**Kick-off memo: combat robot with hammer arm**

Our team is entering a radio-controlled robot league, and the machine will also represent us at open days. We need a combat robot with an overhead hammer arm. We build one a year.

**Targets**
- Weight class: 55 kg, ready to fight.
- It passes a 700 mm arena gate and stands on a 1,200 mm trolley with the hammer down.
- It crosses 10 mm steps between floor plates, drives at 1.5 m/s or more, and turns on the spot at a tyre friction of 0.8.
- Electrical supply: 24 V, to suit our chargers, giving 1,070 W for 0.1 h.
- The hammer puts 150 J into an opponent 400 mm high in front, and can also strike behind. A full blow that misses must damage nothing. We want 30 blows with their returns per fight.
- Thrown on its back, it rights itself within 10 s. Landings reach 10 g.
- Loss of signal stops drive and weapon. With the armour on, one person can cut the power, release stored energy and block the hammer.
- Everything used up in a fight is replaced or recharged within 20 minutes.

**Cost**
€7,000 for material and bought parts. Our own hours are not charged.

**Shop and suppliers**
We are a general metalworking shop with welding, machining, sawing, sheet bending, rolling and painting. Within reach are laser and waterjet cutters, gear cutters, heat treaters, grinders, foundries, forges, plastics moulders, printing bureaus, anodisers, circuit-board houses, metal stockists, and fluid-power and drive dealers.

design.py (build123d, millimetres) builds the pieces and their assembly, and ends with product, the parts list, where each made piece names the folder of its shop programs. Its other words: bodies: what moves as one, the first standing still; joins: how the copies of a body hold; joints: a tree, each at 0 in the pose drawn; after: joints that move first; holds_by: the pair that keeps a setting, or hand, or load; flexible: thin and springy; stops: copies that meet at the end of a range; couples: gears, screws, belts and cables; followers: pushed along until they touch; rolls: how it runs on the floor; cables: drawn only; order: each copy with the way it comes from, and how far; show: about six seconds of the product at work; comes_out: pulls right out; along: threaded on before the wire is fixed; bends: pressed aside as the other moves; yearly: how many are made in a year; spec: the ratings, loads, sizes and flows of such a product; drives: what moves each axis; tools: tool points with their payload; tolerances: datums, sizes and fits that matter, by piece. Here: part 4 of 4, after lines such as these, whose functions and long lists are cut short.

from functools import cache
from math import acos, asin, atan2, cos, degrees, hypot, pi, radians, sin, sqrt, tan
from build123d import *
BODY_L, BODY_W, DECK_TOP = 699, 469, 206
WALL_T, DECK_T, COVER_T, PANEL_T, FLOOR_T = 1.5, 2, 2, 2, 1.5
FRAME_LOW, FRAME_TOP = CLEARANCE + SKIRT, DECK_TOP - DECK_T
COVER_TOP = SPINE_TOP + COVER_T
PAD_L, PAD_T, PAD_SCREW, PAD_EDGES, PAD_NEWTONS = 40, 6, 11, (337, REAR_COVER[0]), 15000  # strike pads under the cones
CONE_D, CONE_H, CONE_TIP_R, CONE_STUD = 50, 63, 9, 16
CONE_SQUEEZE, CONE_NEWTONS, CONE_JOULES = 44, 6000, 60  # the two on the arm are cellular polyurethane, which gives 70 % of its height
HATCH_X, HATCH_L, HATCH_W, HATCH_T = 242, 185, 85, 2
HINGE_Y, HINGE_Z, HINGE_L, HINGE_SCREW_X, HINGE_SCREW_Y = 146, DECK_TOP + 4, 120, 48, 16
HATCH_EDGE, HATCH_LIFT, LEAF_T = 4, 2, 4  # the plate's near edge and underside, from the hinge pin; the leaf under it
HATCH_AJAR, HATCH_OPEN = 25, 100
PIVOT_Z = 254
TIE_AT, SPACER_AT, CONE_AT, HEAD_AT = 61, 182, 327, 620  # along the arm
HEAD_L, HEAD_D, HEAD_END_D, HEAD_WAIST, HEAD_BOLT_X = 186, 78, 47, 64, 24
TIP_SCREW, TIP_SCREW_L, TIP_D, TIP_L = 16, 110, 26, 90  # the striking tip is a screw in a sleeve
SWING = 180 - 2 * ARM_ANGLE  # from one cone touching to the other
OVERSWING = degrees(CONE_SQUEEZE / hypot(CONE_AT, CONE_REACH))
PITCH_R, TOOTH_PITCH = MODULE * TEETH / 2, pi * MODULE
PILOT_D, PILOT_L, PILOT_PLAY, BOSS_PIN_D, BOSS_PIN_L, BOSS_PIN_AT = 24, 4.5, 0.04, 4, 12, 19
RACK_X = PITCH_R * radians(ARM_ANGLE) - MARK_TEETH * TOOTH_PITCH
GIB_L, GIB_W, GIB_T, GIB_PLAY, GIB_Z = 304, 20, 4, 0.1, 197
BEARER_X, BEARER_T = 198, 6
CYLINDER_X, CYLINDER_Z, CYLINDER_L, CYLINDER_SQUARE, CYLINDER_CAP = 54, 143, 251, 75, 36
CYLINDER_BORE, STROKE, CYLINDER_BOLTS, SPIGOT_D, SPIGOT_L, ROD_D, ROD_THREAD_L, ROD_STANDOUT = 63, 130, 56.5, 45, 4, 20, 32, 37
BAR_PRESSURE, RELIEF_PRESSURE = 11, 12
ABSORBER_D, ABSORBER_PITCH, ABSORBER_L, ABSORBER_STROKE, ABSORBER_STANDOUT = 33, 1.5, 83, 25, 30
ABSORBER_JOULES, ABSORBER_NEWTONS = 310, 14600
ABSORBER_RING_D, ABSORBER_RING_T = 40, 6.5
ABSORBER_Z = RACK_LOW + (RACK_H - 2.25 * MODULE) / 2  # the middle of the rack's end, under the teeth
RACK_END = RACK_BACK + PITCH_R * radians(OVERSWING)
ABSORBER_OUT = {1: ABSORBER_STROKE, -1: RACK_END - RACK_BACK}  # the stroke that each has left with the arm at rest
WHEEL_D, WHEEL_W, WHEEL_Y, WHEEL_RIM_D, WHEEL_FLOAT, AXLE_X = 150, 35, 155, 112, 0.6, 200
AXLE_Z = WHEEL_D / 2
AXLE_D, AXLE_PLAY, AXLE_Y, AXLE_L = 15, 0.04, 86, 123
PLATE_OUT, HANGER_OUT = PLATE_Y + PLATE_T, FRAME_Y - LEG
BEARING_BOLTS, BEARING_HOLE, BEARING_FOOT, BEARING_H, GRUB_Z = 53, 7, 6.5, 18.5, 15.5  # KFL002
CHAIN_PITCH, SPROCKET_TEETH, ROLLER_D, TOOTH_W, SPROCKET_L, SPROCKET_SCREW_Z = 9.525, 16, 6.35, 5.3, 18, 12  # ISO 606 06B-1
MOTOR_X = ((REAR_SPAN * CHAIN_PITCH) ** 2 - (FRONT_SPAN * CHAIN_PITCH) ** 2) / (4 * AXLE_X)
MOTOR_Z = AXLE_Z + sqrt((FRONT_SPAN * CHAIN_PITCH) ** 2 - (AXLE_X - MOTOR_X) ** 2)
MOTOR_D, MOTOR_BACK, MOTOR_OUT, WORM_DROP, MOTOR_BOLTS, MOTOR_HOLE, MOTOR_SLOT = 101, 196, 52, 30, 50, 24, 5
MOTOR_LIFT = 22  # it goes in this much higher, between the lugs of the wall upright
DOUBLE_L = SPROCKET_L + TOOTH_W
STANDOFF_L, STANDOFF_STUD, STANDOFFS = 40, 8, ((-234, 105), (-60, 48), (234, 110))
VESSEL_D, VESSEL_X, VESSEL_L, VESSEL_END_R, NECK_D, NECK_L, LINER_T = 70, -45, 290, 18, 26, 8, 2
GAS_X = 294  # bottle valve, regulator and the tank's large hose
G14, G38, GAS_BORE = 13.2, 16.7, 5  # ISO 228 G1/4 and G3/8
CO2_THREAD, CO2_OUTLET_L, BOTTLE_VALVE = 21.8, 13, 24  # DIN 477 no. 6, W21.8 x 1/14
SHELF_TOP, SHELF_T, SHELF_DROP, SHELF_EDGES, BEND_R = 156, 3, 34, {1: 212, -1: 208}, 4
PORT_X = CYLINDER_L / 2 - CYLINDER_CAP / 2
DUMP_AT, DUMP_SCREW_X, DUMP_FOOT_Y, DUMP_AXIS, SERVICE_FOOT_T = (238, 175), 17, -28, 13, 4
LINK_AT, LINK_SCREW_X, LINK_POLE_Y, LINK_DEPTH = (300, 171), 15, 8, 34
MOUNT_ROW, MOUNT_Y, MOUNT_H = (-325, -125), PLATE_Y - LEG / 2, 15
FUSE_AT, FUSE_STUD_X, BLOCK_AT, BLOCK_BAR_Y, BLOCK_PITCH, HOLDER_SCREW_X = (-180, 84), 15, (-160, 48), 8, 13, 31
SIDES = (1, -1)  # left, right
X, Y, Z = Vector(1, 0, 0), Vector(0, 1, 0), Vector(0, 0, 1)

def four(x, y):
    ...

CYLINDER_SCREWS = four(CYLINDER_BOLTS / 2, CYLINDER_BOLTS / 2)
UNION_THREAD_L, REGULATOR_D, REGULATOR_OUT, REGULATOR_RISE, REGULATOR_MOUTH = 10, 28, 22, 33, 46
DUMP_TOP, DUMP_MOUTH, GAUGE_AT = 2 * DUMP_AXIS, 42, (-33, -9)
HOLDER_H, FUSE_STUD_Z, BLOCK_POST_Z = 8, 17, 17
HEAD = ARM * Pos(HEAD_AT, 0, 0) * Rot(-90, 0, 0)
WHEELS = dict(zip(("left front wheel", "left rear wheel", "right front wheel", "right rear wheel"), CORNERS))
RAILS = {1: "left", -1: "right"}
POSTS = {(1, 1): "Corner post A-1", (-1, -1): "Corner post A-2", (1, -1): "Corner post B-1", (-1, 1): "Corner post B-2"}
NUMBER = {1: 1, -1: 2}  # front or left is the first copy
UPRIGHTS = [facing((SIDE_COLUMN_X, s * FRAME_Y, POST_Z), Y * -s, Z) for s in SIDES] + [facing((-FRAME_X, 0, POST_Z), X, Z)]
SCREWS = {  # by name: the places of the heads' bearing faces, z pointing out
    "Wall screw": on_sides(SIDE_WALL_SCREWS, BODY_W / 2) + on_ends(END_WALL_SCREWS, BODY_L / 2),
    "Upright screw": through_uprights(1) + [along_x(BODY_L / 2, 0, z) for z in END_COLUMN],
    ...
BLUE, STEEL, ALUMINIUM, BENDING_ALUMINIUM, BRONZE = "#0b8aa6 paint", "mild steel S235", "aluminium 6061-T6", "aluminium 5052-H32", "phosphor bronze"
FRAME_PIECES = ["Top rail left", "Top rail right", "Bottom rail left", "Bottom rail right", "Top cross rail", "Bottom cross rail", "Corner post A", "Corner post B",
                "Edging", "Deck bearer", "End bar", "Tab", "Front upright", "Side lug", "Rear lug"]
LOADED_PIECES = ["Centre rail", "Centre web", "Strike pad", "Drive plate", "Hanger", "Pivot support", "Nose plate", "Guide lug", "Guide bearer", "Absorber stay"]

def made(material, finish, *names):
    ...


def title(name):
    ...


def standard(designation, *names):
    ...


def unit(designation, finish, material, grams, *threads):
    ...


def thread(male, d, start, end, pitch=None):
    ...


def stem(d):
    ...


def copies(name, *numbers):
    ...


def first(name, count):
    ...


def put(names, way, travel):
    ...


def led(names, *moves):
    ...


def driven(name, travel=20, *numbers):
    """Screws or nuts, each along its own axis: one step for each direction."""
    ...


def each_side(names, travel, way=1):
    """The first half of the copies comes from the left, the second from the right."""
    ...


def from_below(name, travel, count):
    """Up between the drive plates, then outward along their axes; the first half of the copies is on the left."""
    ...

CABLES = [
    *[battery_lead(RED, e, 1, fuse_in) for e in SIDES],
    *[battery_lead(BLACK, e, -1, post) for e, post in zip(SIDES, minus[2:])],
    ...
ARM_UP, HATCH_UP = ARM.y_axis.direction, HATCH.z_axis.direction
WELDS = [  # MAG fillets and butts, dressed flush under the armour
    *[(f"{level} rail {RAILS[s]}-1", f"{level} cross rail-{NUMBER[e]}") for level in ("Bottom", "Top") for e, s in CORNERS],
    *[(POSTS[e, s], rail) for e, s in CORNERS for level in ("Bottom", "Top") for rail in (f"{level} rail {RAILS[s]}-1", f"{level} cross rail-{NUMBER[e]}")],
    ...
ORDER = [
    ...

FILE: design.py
    *each_side(first("Cable clip", 4), 20, -1), *each_side(copies("Cable clip", 5, 6), 20), *each_side(first("Grommet", 2), 20, -1),
    *[led(copies("Clip screw", 2 - s, 3 - s), Y * -s * 30, Z * -FRAME_TOP) for s in SIDES], *[led(copies("Clip screw", 4 + NUMBER[s]), Y * s * 30, Z * 40) for s in SIDES],
    *from_below("Bearing bolt", 22, 4), *driven("Bearing bolt", 22, *range(9, 17)), *each_side(copies("Bearing housing", 5, 6, 7, 8), 25, -1), *driven("Bearing nut", 15, *range(9, 17)),
    *each_side(first("Bearing housing", 4), 25), *driven("Bearing nut", 15, *range(1, 9)),
    put(["Link shelf-1", "Valve shelf-1"], Z, 100), *driven("Shelf screw", 12), put("Pin grommet-1", Z, 10),
    *[{"put": [f"Gearmotor {side}-1", f"Motor shaft {side}-1"], "path": [[0, 0, MOTOR_LIFT], [0, s * 170, 0]]} for s, side in RAILS.items()],
    *from_below("Motor screw", 35, 4), *from_below("Standoff", 12, 3),
    put(first("Wheel", 4) + first("Tyre", 4), -Z, 140), *each_side(first("Axle", 4), 150), *driven("Wheel pin", 80), *driven("Bearing set screw", 30),
    put(first("Key", 4), -Z, 60), *each_side(first("Sprocket", 4), 28, -1), *[led(f"Motor sprocket-{k}", Y * -s * (DOUBLE_L + 1), Z * -130) for s, k in NUMBER.items()],
    *driven("Sprocket set screw", 100), {"put": first("Front chain", 2) + first("Rear chain", 2), "in_place": "wound"},  # laid round the sprockets and closed with a joining link
    put([f"Chain guard {side}-1" for side in RAILS.values()], X, 600), *driven("Chain guard screw", 12),

    *[step for e, k in NUMBER.items() for step in (
        {"group": f"absorber {k}", "steps": [put([f"Shock absorber-{k}", f"Absorber rod-{k}"], Z, 10), put(copies("Absorber ring", 2 * k - 1), X * e, ABSORBER_L)]},
        led(f"@absorber {k}", X * -e * ABSORBER_L, Z * 60), led(copies("Absorber ring", 2 * k), X * e * ABSORBER_L, Z * 60))],  # the rings set each absorber's place
    {"group": "cylinder", "steps": [put(["Cylinder-1", "Piston rod-1"], Z, 10), put(first("Cylinder elbow", 2), -Y, 15)]},
    led("@cylinder", X * 6, Z * -170), *driven("Nose screw", 30), led("Tail bracket-1", X * (SPIGOT_L + 0.5), Z * -200),
    *driven("Bracket screw", 200), *driven("Tail washer", 60), *driven("Tail screw", 60),
    put([*first("Guide shim", 6), "Nose shim-1"], Z, 40), put(first("Rack guide", 2), Z, 120), *driven("Guide screw", 25),
    {"group": "rack", "steps": [put("Rack-1", Z, 10), put("Yoke dowel-1", -Z, 15), put("Yoke-1", -Z, 15), *driven("Yoke screw", 30)]},
    {**put("@rack", Z, 170), "aside": {"Piston rod-1": [ROD_THREAD_L + 1, 0, 0]}}, put(first("Rod nut", 1), -X, 15),  # the rod is pushed in, and then drawn through the yoke
    led("Gib-1", Y * 6, Z * 100), led("Gib-2", Y * -6, Z * 100), put(first("Cover rib", 4), Z, 30), *driven("Gib screw"),

    put("Solenoid valve-1", Z, 10), *driven("Valve screw", 45), *driven("Valve nut", 8),
    put(["Dump valve-1", "Dump lever-1"], Z, 60), put("Link socket-1", Z, 90), *driven("Service screw"), *driven("Service nut", 10), put("Power link-1", Z, 100),
    {"group": "lock", "steps": [put("Lock pin-1", Z, 10), put("Lock clip-1", -X, 25), {"put": ["Lock ring-1"], "in_place": "opened"}]}, put("@lock", Z, 200),
    {"group": "electronics", "steps": [
        put("Electronics tray-1", Z, 10), put("Loom grommet-1", Z, 10),
        put(["Motor controller-1", "Receiver-1", "Fuse holder-1", "Board fuse holder-1", "Board fuse-1", "Distribution block-1", *first("Board spacer", 4)], Z, 20),
        *driven("Tray screw"), *driven("Tray nut", 10), put(["Valve board-1", "Fuse-1"], Z, 20), *driven("Board screw"), *driven("Board nut", 10), *driven("Fuse nut", 12)]},
    put(first("Rubber mount", 4), Z, 15), led("@electronics", Z * 0.5, X * -250), *driven("Mount screw", 12),

    {"group": "bottle", "steps": [put("Gas bottle-1", Z, 10), put(copies("Strap liner", 1, 2), -X, 230), put("Gas regulator-1", -Y, 15)]},
    {"group": "tank", "steps": [put("Buffer tank-1", Z, 10), put(copies("Strap liner", 3, 4), -X, 230), put("Tank tee-1", X, 15), put("Relief valve-1", -X, 15)]},
    {"group": "gas", "steps": [
        put("Gas panel-1", Z, 10), put(first("Vessel stop", 2), Z, 20), put("Stop pad-1", -X, 10), put("Stop pad-2", X, 10),
        *driven("Strap screw", 20, *range(9, 13)), *driven("Strap nut", 12, *range(9, 13)), put("Floor plug-1", -Z, 10),
        put("@tank", Z, 60), put("@bottle", Z, 90), put(first("Vessel strap", 2), Z, 100), *driven("Strap screw", 20, 5, 6, 7, 8), *driven("Strap nut", 12, 5, 6, 7, 8)]},
    {"group": "packs", "steps": [
        put("Battery panel-1", Z, 10), put(first("Battery tray", 2), Z, 20), put(first("Battery pad", 2), Z, 30), put(first("Battery", 2), Z, 30),
        put(first("Battery liner", 2), Z, 60), put(first("Battery strap", 2), Z, 100), *driven("Strap screw", 20, 1, 2, 3, 4), *driven("Strap nut", 12, 1, 2, 3, 4)]},
    put(first("Side floor", 2), -Z, 30), put("@gas", -Z, 110), put("@packs", -Z, 110), *driven("Floor screw", 15),

    *[step for k, (wall, bar, place) in enumerate(zip(("Side wall left-1", "Side wall right-1", "Rear wall-1"), (*first("Side upright", 2), "Rear upright-1"), UPRIGHTS), 1) for step in (
        {"group": f"wall {k}", "steps": [put(wall, Z, 10), put(bar, place.z_axis.direction, 10), *driven("Upright screw", 12, k)]}, put(f"@wall {k}", -place.z_axis.direction, 15))],
    put("Front wall-1", X, 10), *driven("Wall screw", 12), *driven("Lug screw", 12), *driven("Upright screw", 12, 4, 5),
    *[put(post.replace("post", "angle"), X * e + Y * s, 20) for (e, s), post in POSTS.items()], *driven("Corner screw", 12),
    *each_side(first("Side cone", 4), 25), *[led(f"Cone nut-{k}", place.z_axis.direction * 27, Z * 30) for k, place in enumerate(SCREWS["Cone nut"], 1)],
    put(["Front cover-1", "Rear cover-1"], Z, 90), *driven("Cover screw", 12),

    {"group": "head", "steps": [put("Hammer head-1", Z, 10), put("Head insert-1", ARM_UP, 30), put("Head insert-2", -ARM_UP, 30),
        put("Tip sleeve-1", -ARM_UP, 20), *driven("Tip screw", 115)]},
    {"group": "arm", "steps": [
        put("Pinion-1", Z, 10), *driven("Root dowel", 50), put("Arm bar-1", Y, 15), *driven("Root screw", 20, 1, 2, 3, 4),
        put(["Root spacer-1", "Arm spacer-1", "Cone carrier-1"], -Y, 60), put("@head", -Y, 60), put("Arm bar-2", -Y, 15), *driven("Carrier pin"),
        *driven("Root screw", 20, 5, 6, 7, 8), *driven("Arm screw"), *driven("Tie bolt", 75), *driven("Head washer"), *driven("Head bolt", 80), *driven("Arm nut"),
        *each_side(first("Pinion bush", 2), 30), put("Arm cone-1", ARM_UP, 25), put("Arm cone-2", -ARM_UP, 25)]},
    *[led(f"Pivot boss-{k}", Y * -s * (PILOT_L + 0.5), Z * 90) for s, k in NUMBER.items()], *driven("Boss pin"),
    put("@arm", Z, 120), put("Pivot pin-1", Y, 135), *driven("Pin set screw", 12),  # the pinion's marked tooth goes into the rack's marked gap
    put("Guard left-1", Y, 20), put("Guard right-1", -Y, 20), *each_side(first("Guard bracket", 2), 20), *driven("Upper guard screw"), *driven("Lower guard screw"),
    *[step for numbers, back in (((4, 8), 30), ((1, 2, 3, 5, 6, 7), 0)) for step in (  # the lowest first: the edging holds their heads, and a ring spanner turns their nuts from behind
        *driven("Boss bolt", 40, *numbers), *[led(f"Boss nut-{k}", SCREWS["Boss nut"][k - 1].z_axis.direction * 14.3, X * -back + Z * 0.5, Z * 90) for k in numbers])],

    {"group": "left deck", "steps": [
        put("Deck left-1", Z, 10), put("Power lamp-1", Z, 25), *driven("Panel lock washer", 20, 1), *driven("Panel nut", 20, 1),
        put(["Hinge fixed leaf-1", "Hinge moving leaf-1"], Z, 20), *driven("Hinge screw"), *driven("Hinge nut", 12)]},
    {"group": "right deck", "steps": [
        put("Deck right-1", Z, 10), put("Power lamp-2", Z, 25), put(["Aerial base-1", "Aerial whip-1", "Aerial sleeve-1"], Z, 25),
        *driven("Panel lock washer", 20, 2, 3), *driven("Panel nut", 20, 2, 3)]},
    put("@left deck", Z, 40), put("@right deck", Z, 40), *driven("Deck screw", 12),
    {"group": "hatch", "steps": [
        put("Hatch-1", Z, 10), put("Pull pad-1", HATCH_UP, 10), put("Pull cap-1", HATCH_UP, 10), put("Pull eye-1", HATCH_UP, 20), put("Pull nut-1", -HATCH_UP, 10),
        put("Hatch magnet-1", -HATCH_UP, 10), *driven("Hatch screw", 10, 3)]},
    put("@hatch", HATCH_UP, 20), *driven("Hatch screw", 10, 1, 2),
]
for step in ORDER:  # a flange bearing comes with its inner ring
    step.get("put", []).extend([name.replace("housing", "ring") for name in step.get("put", []) if name.startswith("Bearing housing")])

GEARMOTOR = "geared DC motor 24 V 400 W, brushed, suppressed, thermal switch, 101 mm, right-angle 14:1, 214 rpm, 15 N m, output to the {}"
CYLINDER = "pneumatic cylinder ISO 15552, bore 63 mm, stroke 130 mm, 12 bar, cushioned"

ABSORBER = f"heavy-duty hydraulic shock absorber M{ABSORBER_D} x {ABSORBER_PITCH}, stroke {ABSORBER_STROKE} mm, {ABSORBER_JOULES} J, self-compensating, with end stop and return spring"
BEARING, WHEEL = "flange ball bearing KFL002, sealed, self-aligning", "drive wheel 150 x 35, rubber tyre, 15 mm bore in a long cross-drilled hub"
AERIAL, FRICTION_HINGE = "whip aerial 40 MHz, sleeved, on an insulated base", "friction torque hinge 120 x 48, 0.5 N m, with stop"
DUMP_VALVE, LINK = "ball valve G1/4 with lever, gauge and silencer, 16 bar", "removable power link switch 24 V 100 A, socket and plug"
BLADE_FUSE = "mini blade fuse 32 V 3 A in its holder"
CONE_THREAD, SPROCKET_THREAD = thread(True, 8, (0, 0, 0), (0, 0, -CONE_STUD)), thread(False, 5, (0, 16, SPROCKET_SCREW_Z), (0, 9.8, SPROCKET_SCREW_Z))
LANDINGS = [["Arm cone-2", "Front cover-1"], ["Arm cone-1", "Rear cover-1"]]
ABSORBERS = {1: "front absorber", -1: "rear absorber"}
HAMMER_RANGE = [-OVERSWING, SWING + OVERSWING]  # with either cone squeezed and its absorber at full stroke; the piston keeps 3.5 mm in hand
THRUST = BAR_PRESSURE / 10 * pi / 4 * CYLINDER_BORE ** 2
PULL = BAR_PRESSURE / 10 * pi / 4 * (CYLINDER_BORE ** 2 - ROD_D ** 2)

product = {
    "name": "Combat robot with hammer arm",
    "yearly": 1,
    "pieces": {
        **made(STEEL, BLUE, *FRAME_PIECES),
        **made("structural steel S355", BLUE, *LOADED_PIECES, "Side upright", "Rear upright"),
        **made("titanium grade 2", "#6e685e titanium", "Side wall left", "Side wall right", "Front wall", "Rear wall"),
        **made(ALUMINIUM, BLUE, "Corner angle A", "Corner angle B", "Guard bracket"),
        **made(ALUMINIUM, "#8e9192 aluminium", "Deck left", "Deck right", "Front cover", "Rear cover", "Hatch"),
        **made(ALUMINIUM, "aluminium", "Front trim", "Side floor", "Battery panel", "Gas panel", "Cover rib", "Guard left", "Guard right", "Pull cap",
               "Root spacer", "Arm spacer", "Cone carrier", "Hammer head", "Rack guide", "Yoke"),
        **made("aluminium 7075-T6", "aluminium", "Pivot boss", "Tip sleeve"),
        **made(BENDING_ALUMINIUM, "aluminium", "Valve shelf", "Link shelf", "Battery tray", "Battery strap", "Tail bracket", "Vessel stop", "Chain guard left", "Chain guard right"),
        **made("wear steel 450 HB", "#6c6a65 steel", "Arm bar"),
        **made("stainless steel 304", "stainless steel", "Vessel strap", "Nose shim"),
        **made("steel C45", "blackened steel", "Pinion", "Rack"),
        **made("steel C45", "steel", "Axle", "Head insert"),
        **made("alloy steel 42CrMo4", "steel", "Pivot pin"),
        **made("alloy steel 42CrMo4", "blackened steel", "Lock pin"),
        **made(BRONZE, "bronze", "Pinion bush", "Gib"),
        **made("acrylic", "#b0182c plastic", "Pull pad"),
        **made("foam", "black foam", "Battery pad"),
        **made("rubber EPDM", "black rubber", "Stop pad"),
        **made("PC", "clear", "Electronics tray"),
        **made("FR4", "green plastic", "Valve board"),
        **standard("ISO7045 M6x8", "Deck screw", "Cover screw", "Shelf screw", "Clip screw"),
        **standard("ISO7045 M4x14", "Service screw", "Tray screw"), **standard("ISO7045 M4x12", "Hinge screw"),
        **standard("ISO7045 M4x6", "Hatch screw"), **standard("ISO7045 M3x16", "Board screw"), **standard("ISO7045 M3x10", "Trim screw"),
        **standard("ISO7380 M6x8", "Wall screw", "Upright screw", "Corner screw", "Floor screw", "Chain guard screw"), **standard("ISO7380 M6x6", "Bracket screw"),
        **standard("ISO7380 M6x10", "Mount screw", "Lug screw"), **standard("ISO7380 M6x16", "Root screw", "Arm screw", "Strap screw"),
        **standard("ISO7380 M5x10", "Upper guard screw"), **standard("ISO7380 M5x14", "Lower guard screw"),
        **standard("ISO4762 M4x40", "Valve screw"), **standard("ISO4762 M6x16", "Gib screw"), **standard("ISO4762 M6x20", "Guide screw"),
        **standard("ISO4762 M8x16", "Tail screw"), **standard("ISO4762 M8x25", "Yoke screw", "Nose screw"), **standard("ISO4762 M12x65", "Tie bolt"), **standard("ISO4762 M16x110", "Tip screw"),
        **standard("ISO4017 M6x12", "Motor screw"), **standard("ISO4017 M8x35", "Boss bolt"), **standard("ISO4017 M12x70", "Head bolt"),
        **standard("ISO4026 M4x4", "Bearing set screw"), **standard("ISO4026 M5x6", "Sprocket set screw"), **standard("ISO4026 M6x6", "Pin set screw"),
        **standard("ISO10511 M3", "Board nut"), **standard("ISO10511 M4", "Valve nut", "Service nut", "Tray nut", "Hinge nut", "Pull nut"), **standard("ISO7040 M5", "Fuse nut"),
        **standard("ISO7040 M6", "Strap nut", "Bearing nut"), **standard("ISO7040 M8", "Cone nut", "Boss nut"), **standard("ISO7040 M12", "Arm nut"),
        **standard("ISO7089 M12", "Head washer"), **standard("ISO7089 M8", "Tail washer"),
        **standard("ISO4035 M8x0.75", "Panel nut"), **standard("ISO4035 M16x1.5", "Rod nut"),
        **standard("ISO2338 8x50", "Root dowel"), **standard("ISO2338 8x16", "Yoke dowel"),
        "Panel lock washer": unit("serrated lock washer DIN 6798 A 8.4", "zinc steel", "spring steel", 0.8),
        "Carrier pin": unit("spring pin ISO 8752 6 x 16", "steel", "spring steel", 2),
        "Boss pin": unit("spring pin ISO 8752 4 x 12", "steel", "spring steel", 0.7), "Wheel pin": unit("spring pin ISO 8752 5 x 32", "steel", "spring steel", 3),
        title("Standoff"): unit("hexagon standoff M6 x 40, male and female", "aluminium", ALUMINIUM, 9,
                                thread(True, 6, (0, 0, 0), (0, 0, -STANDOFF_STUD)), thread(False, 6, (0, 0, STANDOFF_L), (0, 0, STANDOFF_L - 12))),
        "Bearing bolt": unit("cup square bolt ISO 8678 M6 x 20, 8.8", "zinc steel", "bolt steel 23MnB4", 7, thread(True, 6, (0, 0, -4), (0, 0, -20))),
        "Side cone": unit("parabolic rubber buffer 50 x 63, M8 stud", "black rubber", "rubber NR", 130, CONE_THREAD),
        "Arm cone": unit(f"parabolic buffer 50 x 63, cellular polyurethane, {CONE_JOULES} J at {CONE_SQUEEZE} mm and {CONE_NEWTONS // 1000} kN, M8 stud", "black rubber", "TPU", 70, CONE_THREAD),
        "Power lamp": unit("LED panel lamp 24 V 0.25 W, red, 8 mm", "#7a1418 plastic", "PC", 4, thread(True, 8, (0, 0, 0), (0, 0, -12), 0.75)),
        "Aerial base": unit(AERIAL, "grey plastic", "PA6", 3, thread(True, 8, (0, 0, 0), (0, 0, -12), 0.75)),
        "Aerial whip": unit(AERIAL, "stainless steel", "stainless spring steel 301", 21),
        "Aerial sleeve": unit(AERIAL, "white plastic", "PVC", 10),
        "Hinge fixed leaf": unit(FRICTION_HINGE, "aluminium", ALUMINIUM, 25),
        "Hinge moving leaf": unit(FRICTION_HINGE, "aluminium", ALUMINIUM, 30, *[thread(False, 4, *[(s * HINGE_SCREW_X, HINGE_SCREW_Y, z) for z in (HATCH_LIFT, HATCH_LIFT - LEAF_T)]) for s in SIDES]),
        "Hatch magnet": unit("neodymium pot magnet 10 x 8, M4, 20 N", "zinc steel", STEEL, 5, thread(False, 4, (0, 0, 0), (0, 0, -6))),
        "Pull eye": unit("eye bolt M4", "zinc steel", STEEL, 5, thread(True, 4, (0, 0, 0), (0, 0, -14))),
        "Lock clip": {**unit("R-clip 2 x 35, for a 10 mm pin", "zinc steel", "spring steel", 2), "flexible": True},
        "Lock ring": unit("split ring 25 x 1.6", "zinc steel", "spring steel", 1.2),
        "Guide shim": unit("shim washer DIN 988 6 x 12 x 0.5", "steel", STEEL, 0.3),
        "Cylinder": unit(CYLINDER, "aluminium", ALUMINIUM, 1520,
                         *[thread(False, 8, (x, y, a), (x, y, b)) for x, y in CYLINDER_SCREWS for a, b in ((0, 18), (CYLINDER_L, CYLINDER_L - 18))],
                         *[thread(False, G38, (-CYLINDER_SQUARE / 2, 0, z), (12 - CYLINDER_SQUARE / 2, 0, z)) for z in (CYLINDER_L / 2 + s * PORT_X for s in SIDES)]),
        "Piston rod": unit(CYLINDER, "chrome", "steel C45", 760, thread(True, 16, (0, 0, 0), (0, 0, -ROD_THREAD_L), 1.5)),
        "Shock absorber": unit(ABSORBER, "blackened steel", "steel C45", 360, thread(True, ABSORBER_D, (0, 0, 0), (0, 0, ABSORBER_L), ABSORBER_PITCH)),
        "Absorber rod": unit(ABSORBER, "chrome", "steel C45", 90),
        title("Absorber ring"): unit(f"slotted lock ring M{ABSORBER_D} x {ABSORBER_PITCH}", "blackened steel", "steel C45", 19,
                                     thread(False, ABSORBER_D, (0, 0, 0), (0, 0, ABSORBER_RING_T), ABSORBER_PITCH)),
        "Cylinder elbow": unit("push-in swivel elbow G3/8, 10 mm hose", "black plastic", "brass CW617N", 35, stem(G38)),
        "Gas bottle": unit("CO2 bottle 0.57 kg, certified, with key-operated isolating valve, outlet W21.8 x 1/14 DIN 477 no. 6, anti-siphon tube and burst disc", "dark grey paint", ALUMINIUM, 1350,
                           thread(True, CO2_THREAD, *[(-BOTTLE_VALVE / 2 - out, 0, GAS_X - VESSEL_X) for out in (0, CO2_OUTLET_L)])),
        "Gas regulator": unit(f"CO2 pressure regulator {BAR_PRESSURE} bar, union nut W21.8 x 1/14, push-in outlet", "brass", "brass CW617N", 280, thread(False, CO2_THREAD, (0, 0, -UNION_THREAD_L), (0, 0, 0))),
        "Buffer tank": unit("buffer tank 0.9 litre, certified 16 bar", "aluminium", ALUMINIUM, 420,
                            thread(False, G38, (0, 0, VESSEL_L + NECK_L), (0, 0, VESSEL_L + NECK_L - 12)), thread(False, G14, (0, 0, -NECK_L), (0, 0, 12 - NECK_L))),
        "Tank tee": unit("push-in swivel manifold tee G3/8, one 12 mm and two 6 mm hoses", "black plastic", "brass CW617N", 55, stem(G38)),
        "Relief valve": unit(f"safety relief valve G1/4, {RELIEF_PRESSURE} bar", "brass", "brass CW617N", 50, stem(G14)),
        "Strap liner": unit("rubber clamp liner 70 x 20 x 2", "black rubber", "rubber EPDM", 11),
        "Battery liner": unit("self-adhesive rubber strip 40 x 2, insulating", "black rubber", "rubber EPDM", 21),
        "Solenoid valve": unit("5/3 solenoid valve G3/8, 12 bar, exhaust centre, 24 V 4.8 W coils, with push-in fittings and throttle silencers", "light grey paint", "aluminium A380", 520),
        "Dump valve": unit(DUMP_VALVE, "brass", "brass CW617N", 115), "Dump lever": unit(DUMP_VALVE, "yellow plastic", STEEL, 15),
        "Link socket": unit(LINK, "grey plastic", "PC V0", 40), "Power link": unit(LINK, "red plastic", "PC V0", 35),
        **{f"Gearmotor {side}": unit(GEARMOTOR.format(side), "black paint", "aluminium A380", 3400,
                                     *[thread(False, 6, (x, 0, z), (x, s * 14, z)) for x, z in four(MOTOR_BOLTS / 2, MOTOR_BOLTS / 2)]) for s, side in RAILS.items()},
        **{f"Motor shaft {side}": unit(GEARMOTOR.format(side), "steel", "steel C45", 350) for side in RAILS.values()},
        "Key": unit("parallel key DIN 6885 A 5 x 5 x 18", "steel", "steel C45", 3),
        "Wheel": unit(WHEEL, "light grey plastic", "PA6-GF30", 162), "Tyre": unit(WHEEL, "black rubber", "rubber NR", 300),
        "Bearing housing": unit(BEARING, "zinc", "zinc", 55),
        "Bearing ring": unit(BEARING, "steel", "bearing steel 100Cr6", 32, thread(False, 4, (0, 11, GRUB_Z), (0, AXLE_D / 2, GRUB_Z))),
        "Sprocket": unit("sprocket ISO 606 06B-1, 16 teeth, finished to order: hub 32 x 18, keyed 15 mm bore", "blackened steel", "steel C45", 120, SPROCKET_THREAD),
        "Motor sprocket": unit("double sprocket for two chains ISO 606 06B-1, 16 teeth, keyed 15 mm bore", "blackened steel", "steel C45", 190, SPROCKET_THREAD),
        "Front chain": unit("roller chain ISO 606 06B-1, 42 links", "steel", "steel C45", 160), "Rear chain": unit("roller chain ISO 606 06B-1, 76 links", "steel", "steel C45", 295),
        "Battery": unit("NiMH battery pack 24 V 3.5 Ah, with 40 A fuse link, thermistor and keyed plug", "#2a6e3c plastic", "PVC", 1650),
        "Rubber mount": unit("rubber mount 20 x 15, M6 male and female", "black rubber", "rubber NR", 14, thread(True, 6, (0, 0, 0), (0, 0, -10)), thread(False, 6, (0, 0, MOUNT_H), (0, 0, MOUNT_H - 8))),
        "Motor controller": unit("two-channel motor speed controller 24 V 50 A with failsafe, current limit and thermal cut-out", "black paint", ALUMINIUM, 330),
        "Receiver": unit("radio receiver 40 MHz 5 V with failsafe", "black plastic", "ABS", 35),
        "Fuse holder": unit("MIDI fuse holder 32 V", "black plastic", "PBT-GF30 V0", 25, *[thread(True, 5, (s * FUSE_STUD_X, 0, HOLDER_H), (s * FUSE_STUD_X, 0, FUSE_STUD_Z)) for s in SIDES]),
        "Fuse": unit("MIDI fuse 32 V 80 A", "white plastic", "copper", 5),
        "Board fuse holder": unit(BLADE_FUSE, "black plastic", "PBT-GF30 V0", 8), "Board fuse": unit(BLADE_FUSE, "#7a3fa0 plastic", "PA6", 1),
        "Distribution block": unit("two-pole distribution terminal block 100 A", "brass", "PBT-GF30 V0", 80),
        "Board spacer": unit("nylon spacer 3.2 x 6 x 6", "white plastic", "PA6", 0.2),
        "Grommet": unit("rubber cable grommet 13 x 20, for 3 mm plate", "black rubber", "rubber EPDM", 2),
        "Loom grommet": unit("rubber cable grommet 13 x 20, for 4 mm plate", "black rubber", "rubber EPDM", 2),
        "Pin grommet": unit("rubber grommet 9.8 x 17, for 3 mm plate", "black rubber", "rubber EPDM", 1),
        "Floor plug": unit(f"rubber blanking grommet 48 mm, for {PANEL_T} mm plate", "black rubber", "rubber EPDM", 8),
        "Cable clip": unit("nylon P-clip 13 mm", "white plastic", "PA6", 1.5),
    },
    "bodies": {
        "frame": ["Bottom rail left-1"],
        "hammer": ["Pinion-1", "Root spacer-1", "Arm spacer-1", "Cone carrier-1", "Hammer head-1", "Tip sleeve-1", *[c for name in ("Arm bar", "Pinion bush", "Arm cone", "Head insert") for c in first(name, 2)],
                   *[c for name in ("Root screw", "Arm screw", "Root dowel", "Carrier pin", "Tie bolt", "Head washer", "Head bolt", "Arm nut", "Tip screw") for c in copies(name)]],
        "rack": ["Rack-1", "Yoke-1", "Yoke dowel-1", "Piston rod-1", *first("Rod nut", 1), *copies("Yoke screw")],
        **{name: [f"Absorber rod-{NUMBER[e]}"] for e, name in ABSORBERS.items()},
        **{f"{side} drive": [f"Motor shaft {side}-1", f"Motor sprocket-{NUMBER[s]}", *copies("Sprocket set screw", 4 + NUMBER[s])] for s, side in RAILS.items()},
        **{wheel: [f"{title(name)}-{k}" for name in ("Axle", "Wheel", "Tyre", "Wheel pin", "Key", "Sprocket", "Sprocket set screw")]
           + [c for name in ("Bearing ring", "Bearing set screw") for c in copies(name, k, k + 4)] for k, wheel in enumerate(WHEELS, 1)},
        "hatch": ["Hatch-1", "Hinge moving leaf-1", "Hatch magnet-1", "Pull pad-1", "Pull cap-1", "Pull eye-1", "Pull nut-1", *copies("Hatch screw")],
        "dump lever": ["Dump lever-1"],
        "link": ["Power link-1"],
    },
    "joins": [
        *[[a, b, "weld"] for a, b in WELDS],
        *[[f"Wheel pin-{k}", f"{name}-{k}", "press"] for k in range(1, 5) for name in ("Axle", "Wheel")],
        *[[f"Boss pin-{k}", f"{name}-{(k + 1) // 2}", "press"] for k in range(1, 5) for name in ("Pivot support", "Pivot boss")],
        *[[c, "Pinion-1", "press"] for c in first("Pinion bush", 2) + copies("Root dowel")], *[[c, "Cone carrier-1", "press"] for c in copies("Carrier pin")],
        *[[c, "Hammer head-1", "press"] for c in first("Head insert", 2)], ["Yoke dowel-1", "Rack-1", "press"],
        ["Receiver-1", "Electronics tray-1", "glue"],  # double-sided foam tape
        *[[f"{soft}-{k}", f"{host}-{k}", "glue"] for k in (1, 2) for soft, host in (("Battery pad", "Battery tray"), ("Battery liner", "Battery strap"), ("Stop pad", "Vessel stop"))],  # self-adhesive
        *[[f"Strap liner-{k}", "Gas bottle-1" if k < 3 else "Buffer tank-1", "press"] for k in range(1, 5)],  # stretched over the vessel
        *[[f"Strap liner-{k}", f"Vessel strap-{2 - k % 2}", "clamp"] for k in range(1, 5)],
        ["Lock clip-1", "Lock pin-1", "snap"], ["Lock ring-1", "Lock pin-1", "linked"], ["Pin grommet-1", "Link shelf-1", "snap"],
        ["Lock pin-1", "Pin grommet-1", "press"],  # pushed in by hand, and pulled out to lock the arm
    ],
    "joints": [
        {"name": "hammer", "type": "hinge", "on": "frame", "moves": "hammer", "at": [0, 0, PIVOT_Z], "axis": [0, -1, 0], "range": HAMMER_RANGE},
        {"name": "rack", "type": "slide", "on": "frame", "moves": "rack", "at": [RACK_X, 0, GIB_Z], "axis": [1, 0, 0], "range": [PITCH_R * radians(a) for a in HAMMER_RANGE]},
        *[{"name": name, "type": "slide", "on": "frame", "moves": name, "at": [e * RACK_END, 0, ABSORBER_Z], "axis": [e, 0, 0],
           "range": [ABSORBER_OUT[e] - ABSORBER_STROKE, ABSORBER_OUT[e]]} for e, name in ABSORBERS.items()],
        *[{"name": f"{side} drive", "type": "hinge", "on": "frame", "moves": f"{side} drive", "at": [MOTOR_X, s * PLATE_OUT, MOTOR_Z], "axis": [0, 1, 0]} for s, side in RAILS.items()],
        *[{"name": wheel, "type": "hinge", "on": "frame", "moves": wheel, "at": [e * AXLE_X, s * (WHEEL_Y + WHEEL_W / 2), AXLE_Z], "axis": [0, 1, 0]} for wheel, (e, s) in WHEELS.items()],
        {"name": "hatch", "type": "hinge", "on": "frame", "moves": "hatch", "at": [HATCH_X, HINGE_Y, HINGE_Z], "axis": [1, 0, 0], "range": [-HATCH_AJAR, HATCH_OPEN - HATCH_AJAR],
         "holds_by": ["Hinge fixed leaf-1", "Hinge moving leaf-1"]},
        {"name": "dump lever", "type": "hinge", "on": "frame", "moves": "dump lever", "at": [*DUMP_AT, SHELF_TOP + DUMP_TOP], "axis": [0, 0, 1], "range": [0, 90], "holds_by": ["Dump valve-1", "Dump lever-1"]},
        {"name": "link", "type": "slide", "on": "frame", "moves": "link", "at": [*LINK_AT, SHELF_TOP], "axis": [0, 0, 1], "range": [0, 25], "comes_out": True,
         "after": {"hatch": HATCH_OPEN - HATCH_AJAR}, "holds_by": ["Link socket-1", "Power link-1"]},
    ],
    "stops": [
        *[{"joint": "hammer", "at": end, "between": pair} for end, pair in zip(HAMMER_RANGE, LANDINGS)],
        {"joint": "hatch", "at": -HATCH_AJAR, "between": ["Hatch magnet-1", "Top rail left-1"]}, {"joint": "hatch", "at": HATCH_OPEN - HATCH_AJAR, "between": ["Hatch-1", "Hinge fixed leaf-1"]},
    ],
    "bends": LANDINGS,
    "followers": [{"joint": name, "between": [f"Absorber rod-{NUMBER[e]}", "Rack-1"], "toward": -1} for e, name in ABSORBERS.items()],
    "couples": [
        {"follows": "rack", "drive": "hammer", "ratio": radians(PITCH_R), "between": ["Rack-1", "Pinion-1"]},
        *[{"follows": wheel, "drive": f"{RAILS[s]} drive", "between": [f"Sprocket-{k}", f"Motor sprocket-{NUMBER[s]}"], "belt": f"{'Front' if e > 0 else 'Rear'} chain-{NUMBER[s]}"}
          for k, (wheel, (e, s)) in enumerate(WHEELS.items(), 1)],
    ],
    "rolls": {"along": [1, 0, 0], "wheels": [[wheel, f"Tyre-{k}"] for k, wheel in enumerate(WHEELS, 1)], "driven_by": "left rear wheel"},  # all four are driven, and it steers by skidding
    "drives": [
        # The cylinder moves the rack, which turns the hammer; rated is its pull and peak its push, both at the regulator's pressure
        {"joint": "hammer", "by": ["Cylinder-1", "Piston rod-1"], "rated": round(PULL * PITCH_R / 1000), "peak": round(THRUST * PITCH_R / 1000), "speed": 1080},
        *[{"joint": f"{side} drive", "by": [f"Gearmotor {side}-1", f"Motor shaft {side}-1"], "rated": 15, "peak": 24, "speed": 1284} for side in RAILS.values()],
    ],
    "tools": [{"on": copies("Tip screw")[0], "at": list((HEAD * Pos(9, 0, -HEAD_L / 2 - TIP_L - TIP_SCREW)).position), "payload_kg": 0}],
    "cables": CABLES,
    "order": ORDER,
    "show": [
        {"move": {"hammer": SWING}, "seconds": 1.2},
        {"move": {"left drive": 400, "right drive": 400}, "seconds": 1.4},
        {"move": {"hammer": 0}, "seconds": 0.35},
        {"move": {"hammer": 100, "left drive": 0, "right drive": 0}, "seconds": 1.4},
        {"move": {"hammer": SWING}, "seconds": 0.25},
        {"move": {"left drive": 200, "right drive": 200}, "seconds": 0.9},
        {"move": {"hammer": 0}, "seconds": 0.35},
    ],
    "spec": {
        "grams": 54200,
        "size": [None, BODY_W + 2 * CONE_H, None], "volts": 24, "watts": 1070, "run_hours": 0.1, "g2_per_hz": 0.04, "rpm": 3000,
        "flows": [{"of": "CO2 gas", "bar": BAR_PRESSURE, "in": [DUMP_AT[0], DUMP_AT[1] - DUMP_MOUTH + 2, SHELF_TOP + DUMP_AXIS], "out": [DUMP_AT[0], DUMP_AT[1] + 28, SHELF_TOP + DUMP_AXIS],
                   "open": {"dump lever": 90}, "shut": {"dump lever": 0}, "bore": 4}],
        "loads": [{"joint": "hammer", "newton_metres": round(THRUST * PITCH_R / 1000)},
                  *[{"on": cover_name, "newtons": PAD_NEWTONS, "way": [0, 0, -1], "at": [e * CONE_AT, 0, COVER_TOP]} for e, (_, cover_name) in zip(SIDES, LANDINGS)],
                  *[{"on": f"Shock absorber-{k}", "newtons": ABSORBER_NEWTONS, "way": [e, 0, 0], "at": [e * BEARER_X, 0, ABSORBER_Z]} for e, k in NUMBER.items()]],
    },
    "tolerances": {"together": [["Arm bar", "Pinion"], ["Arm bar", "Cone carrier"], ["Pivot support", "Pivot boss"]]},
}
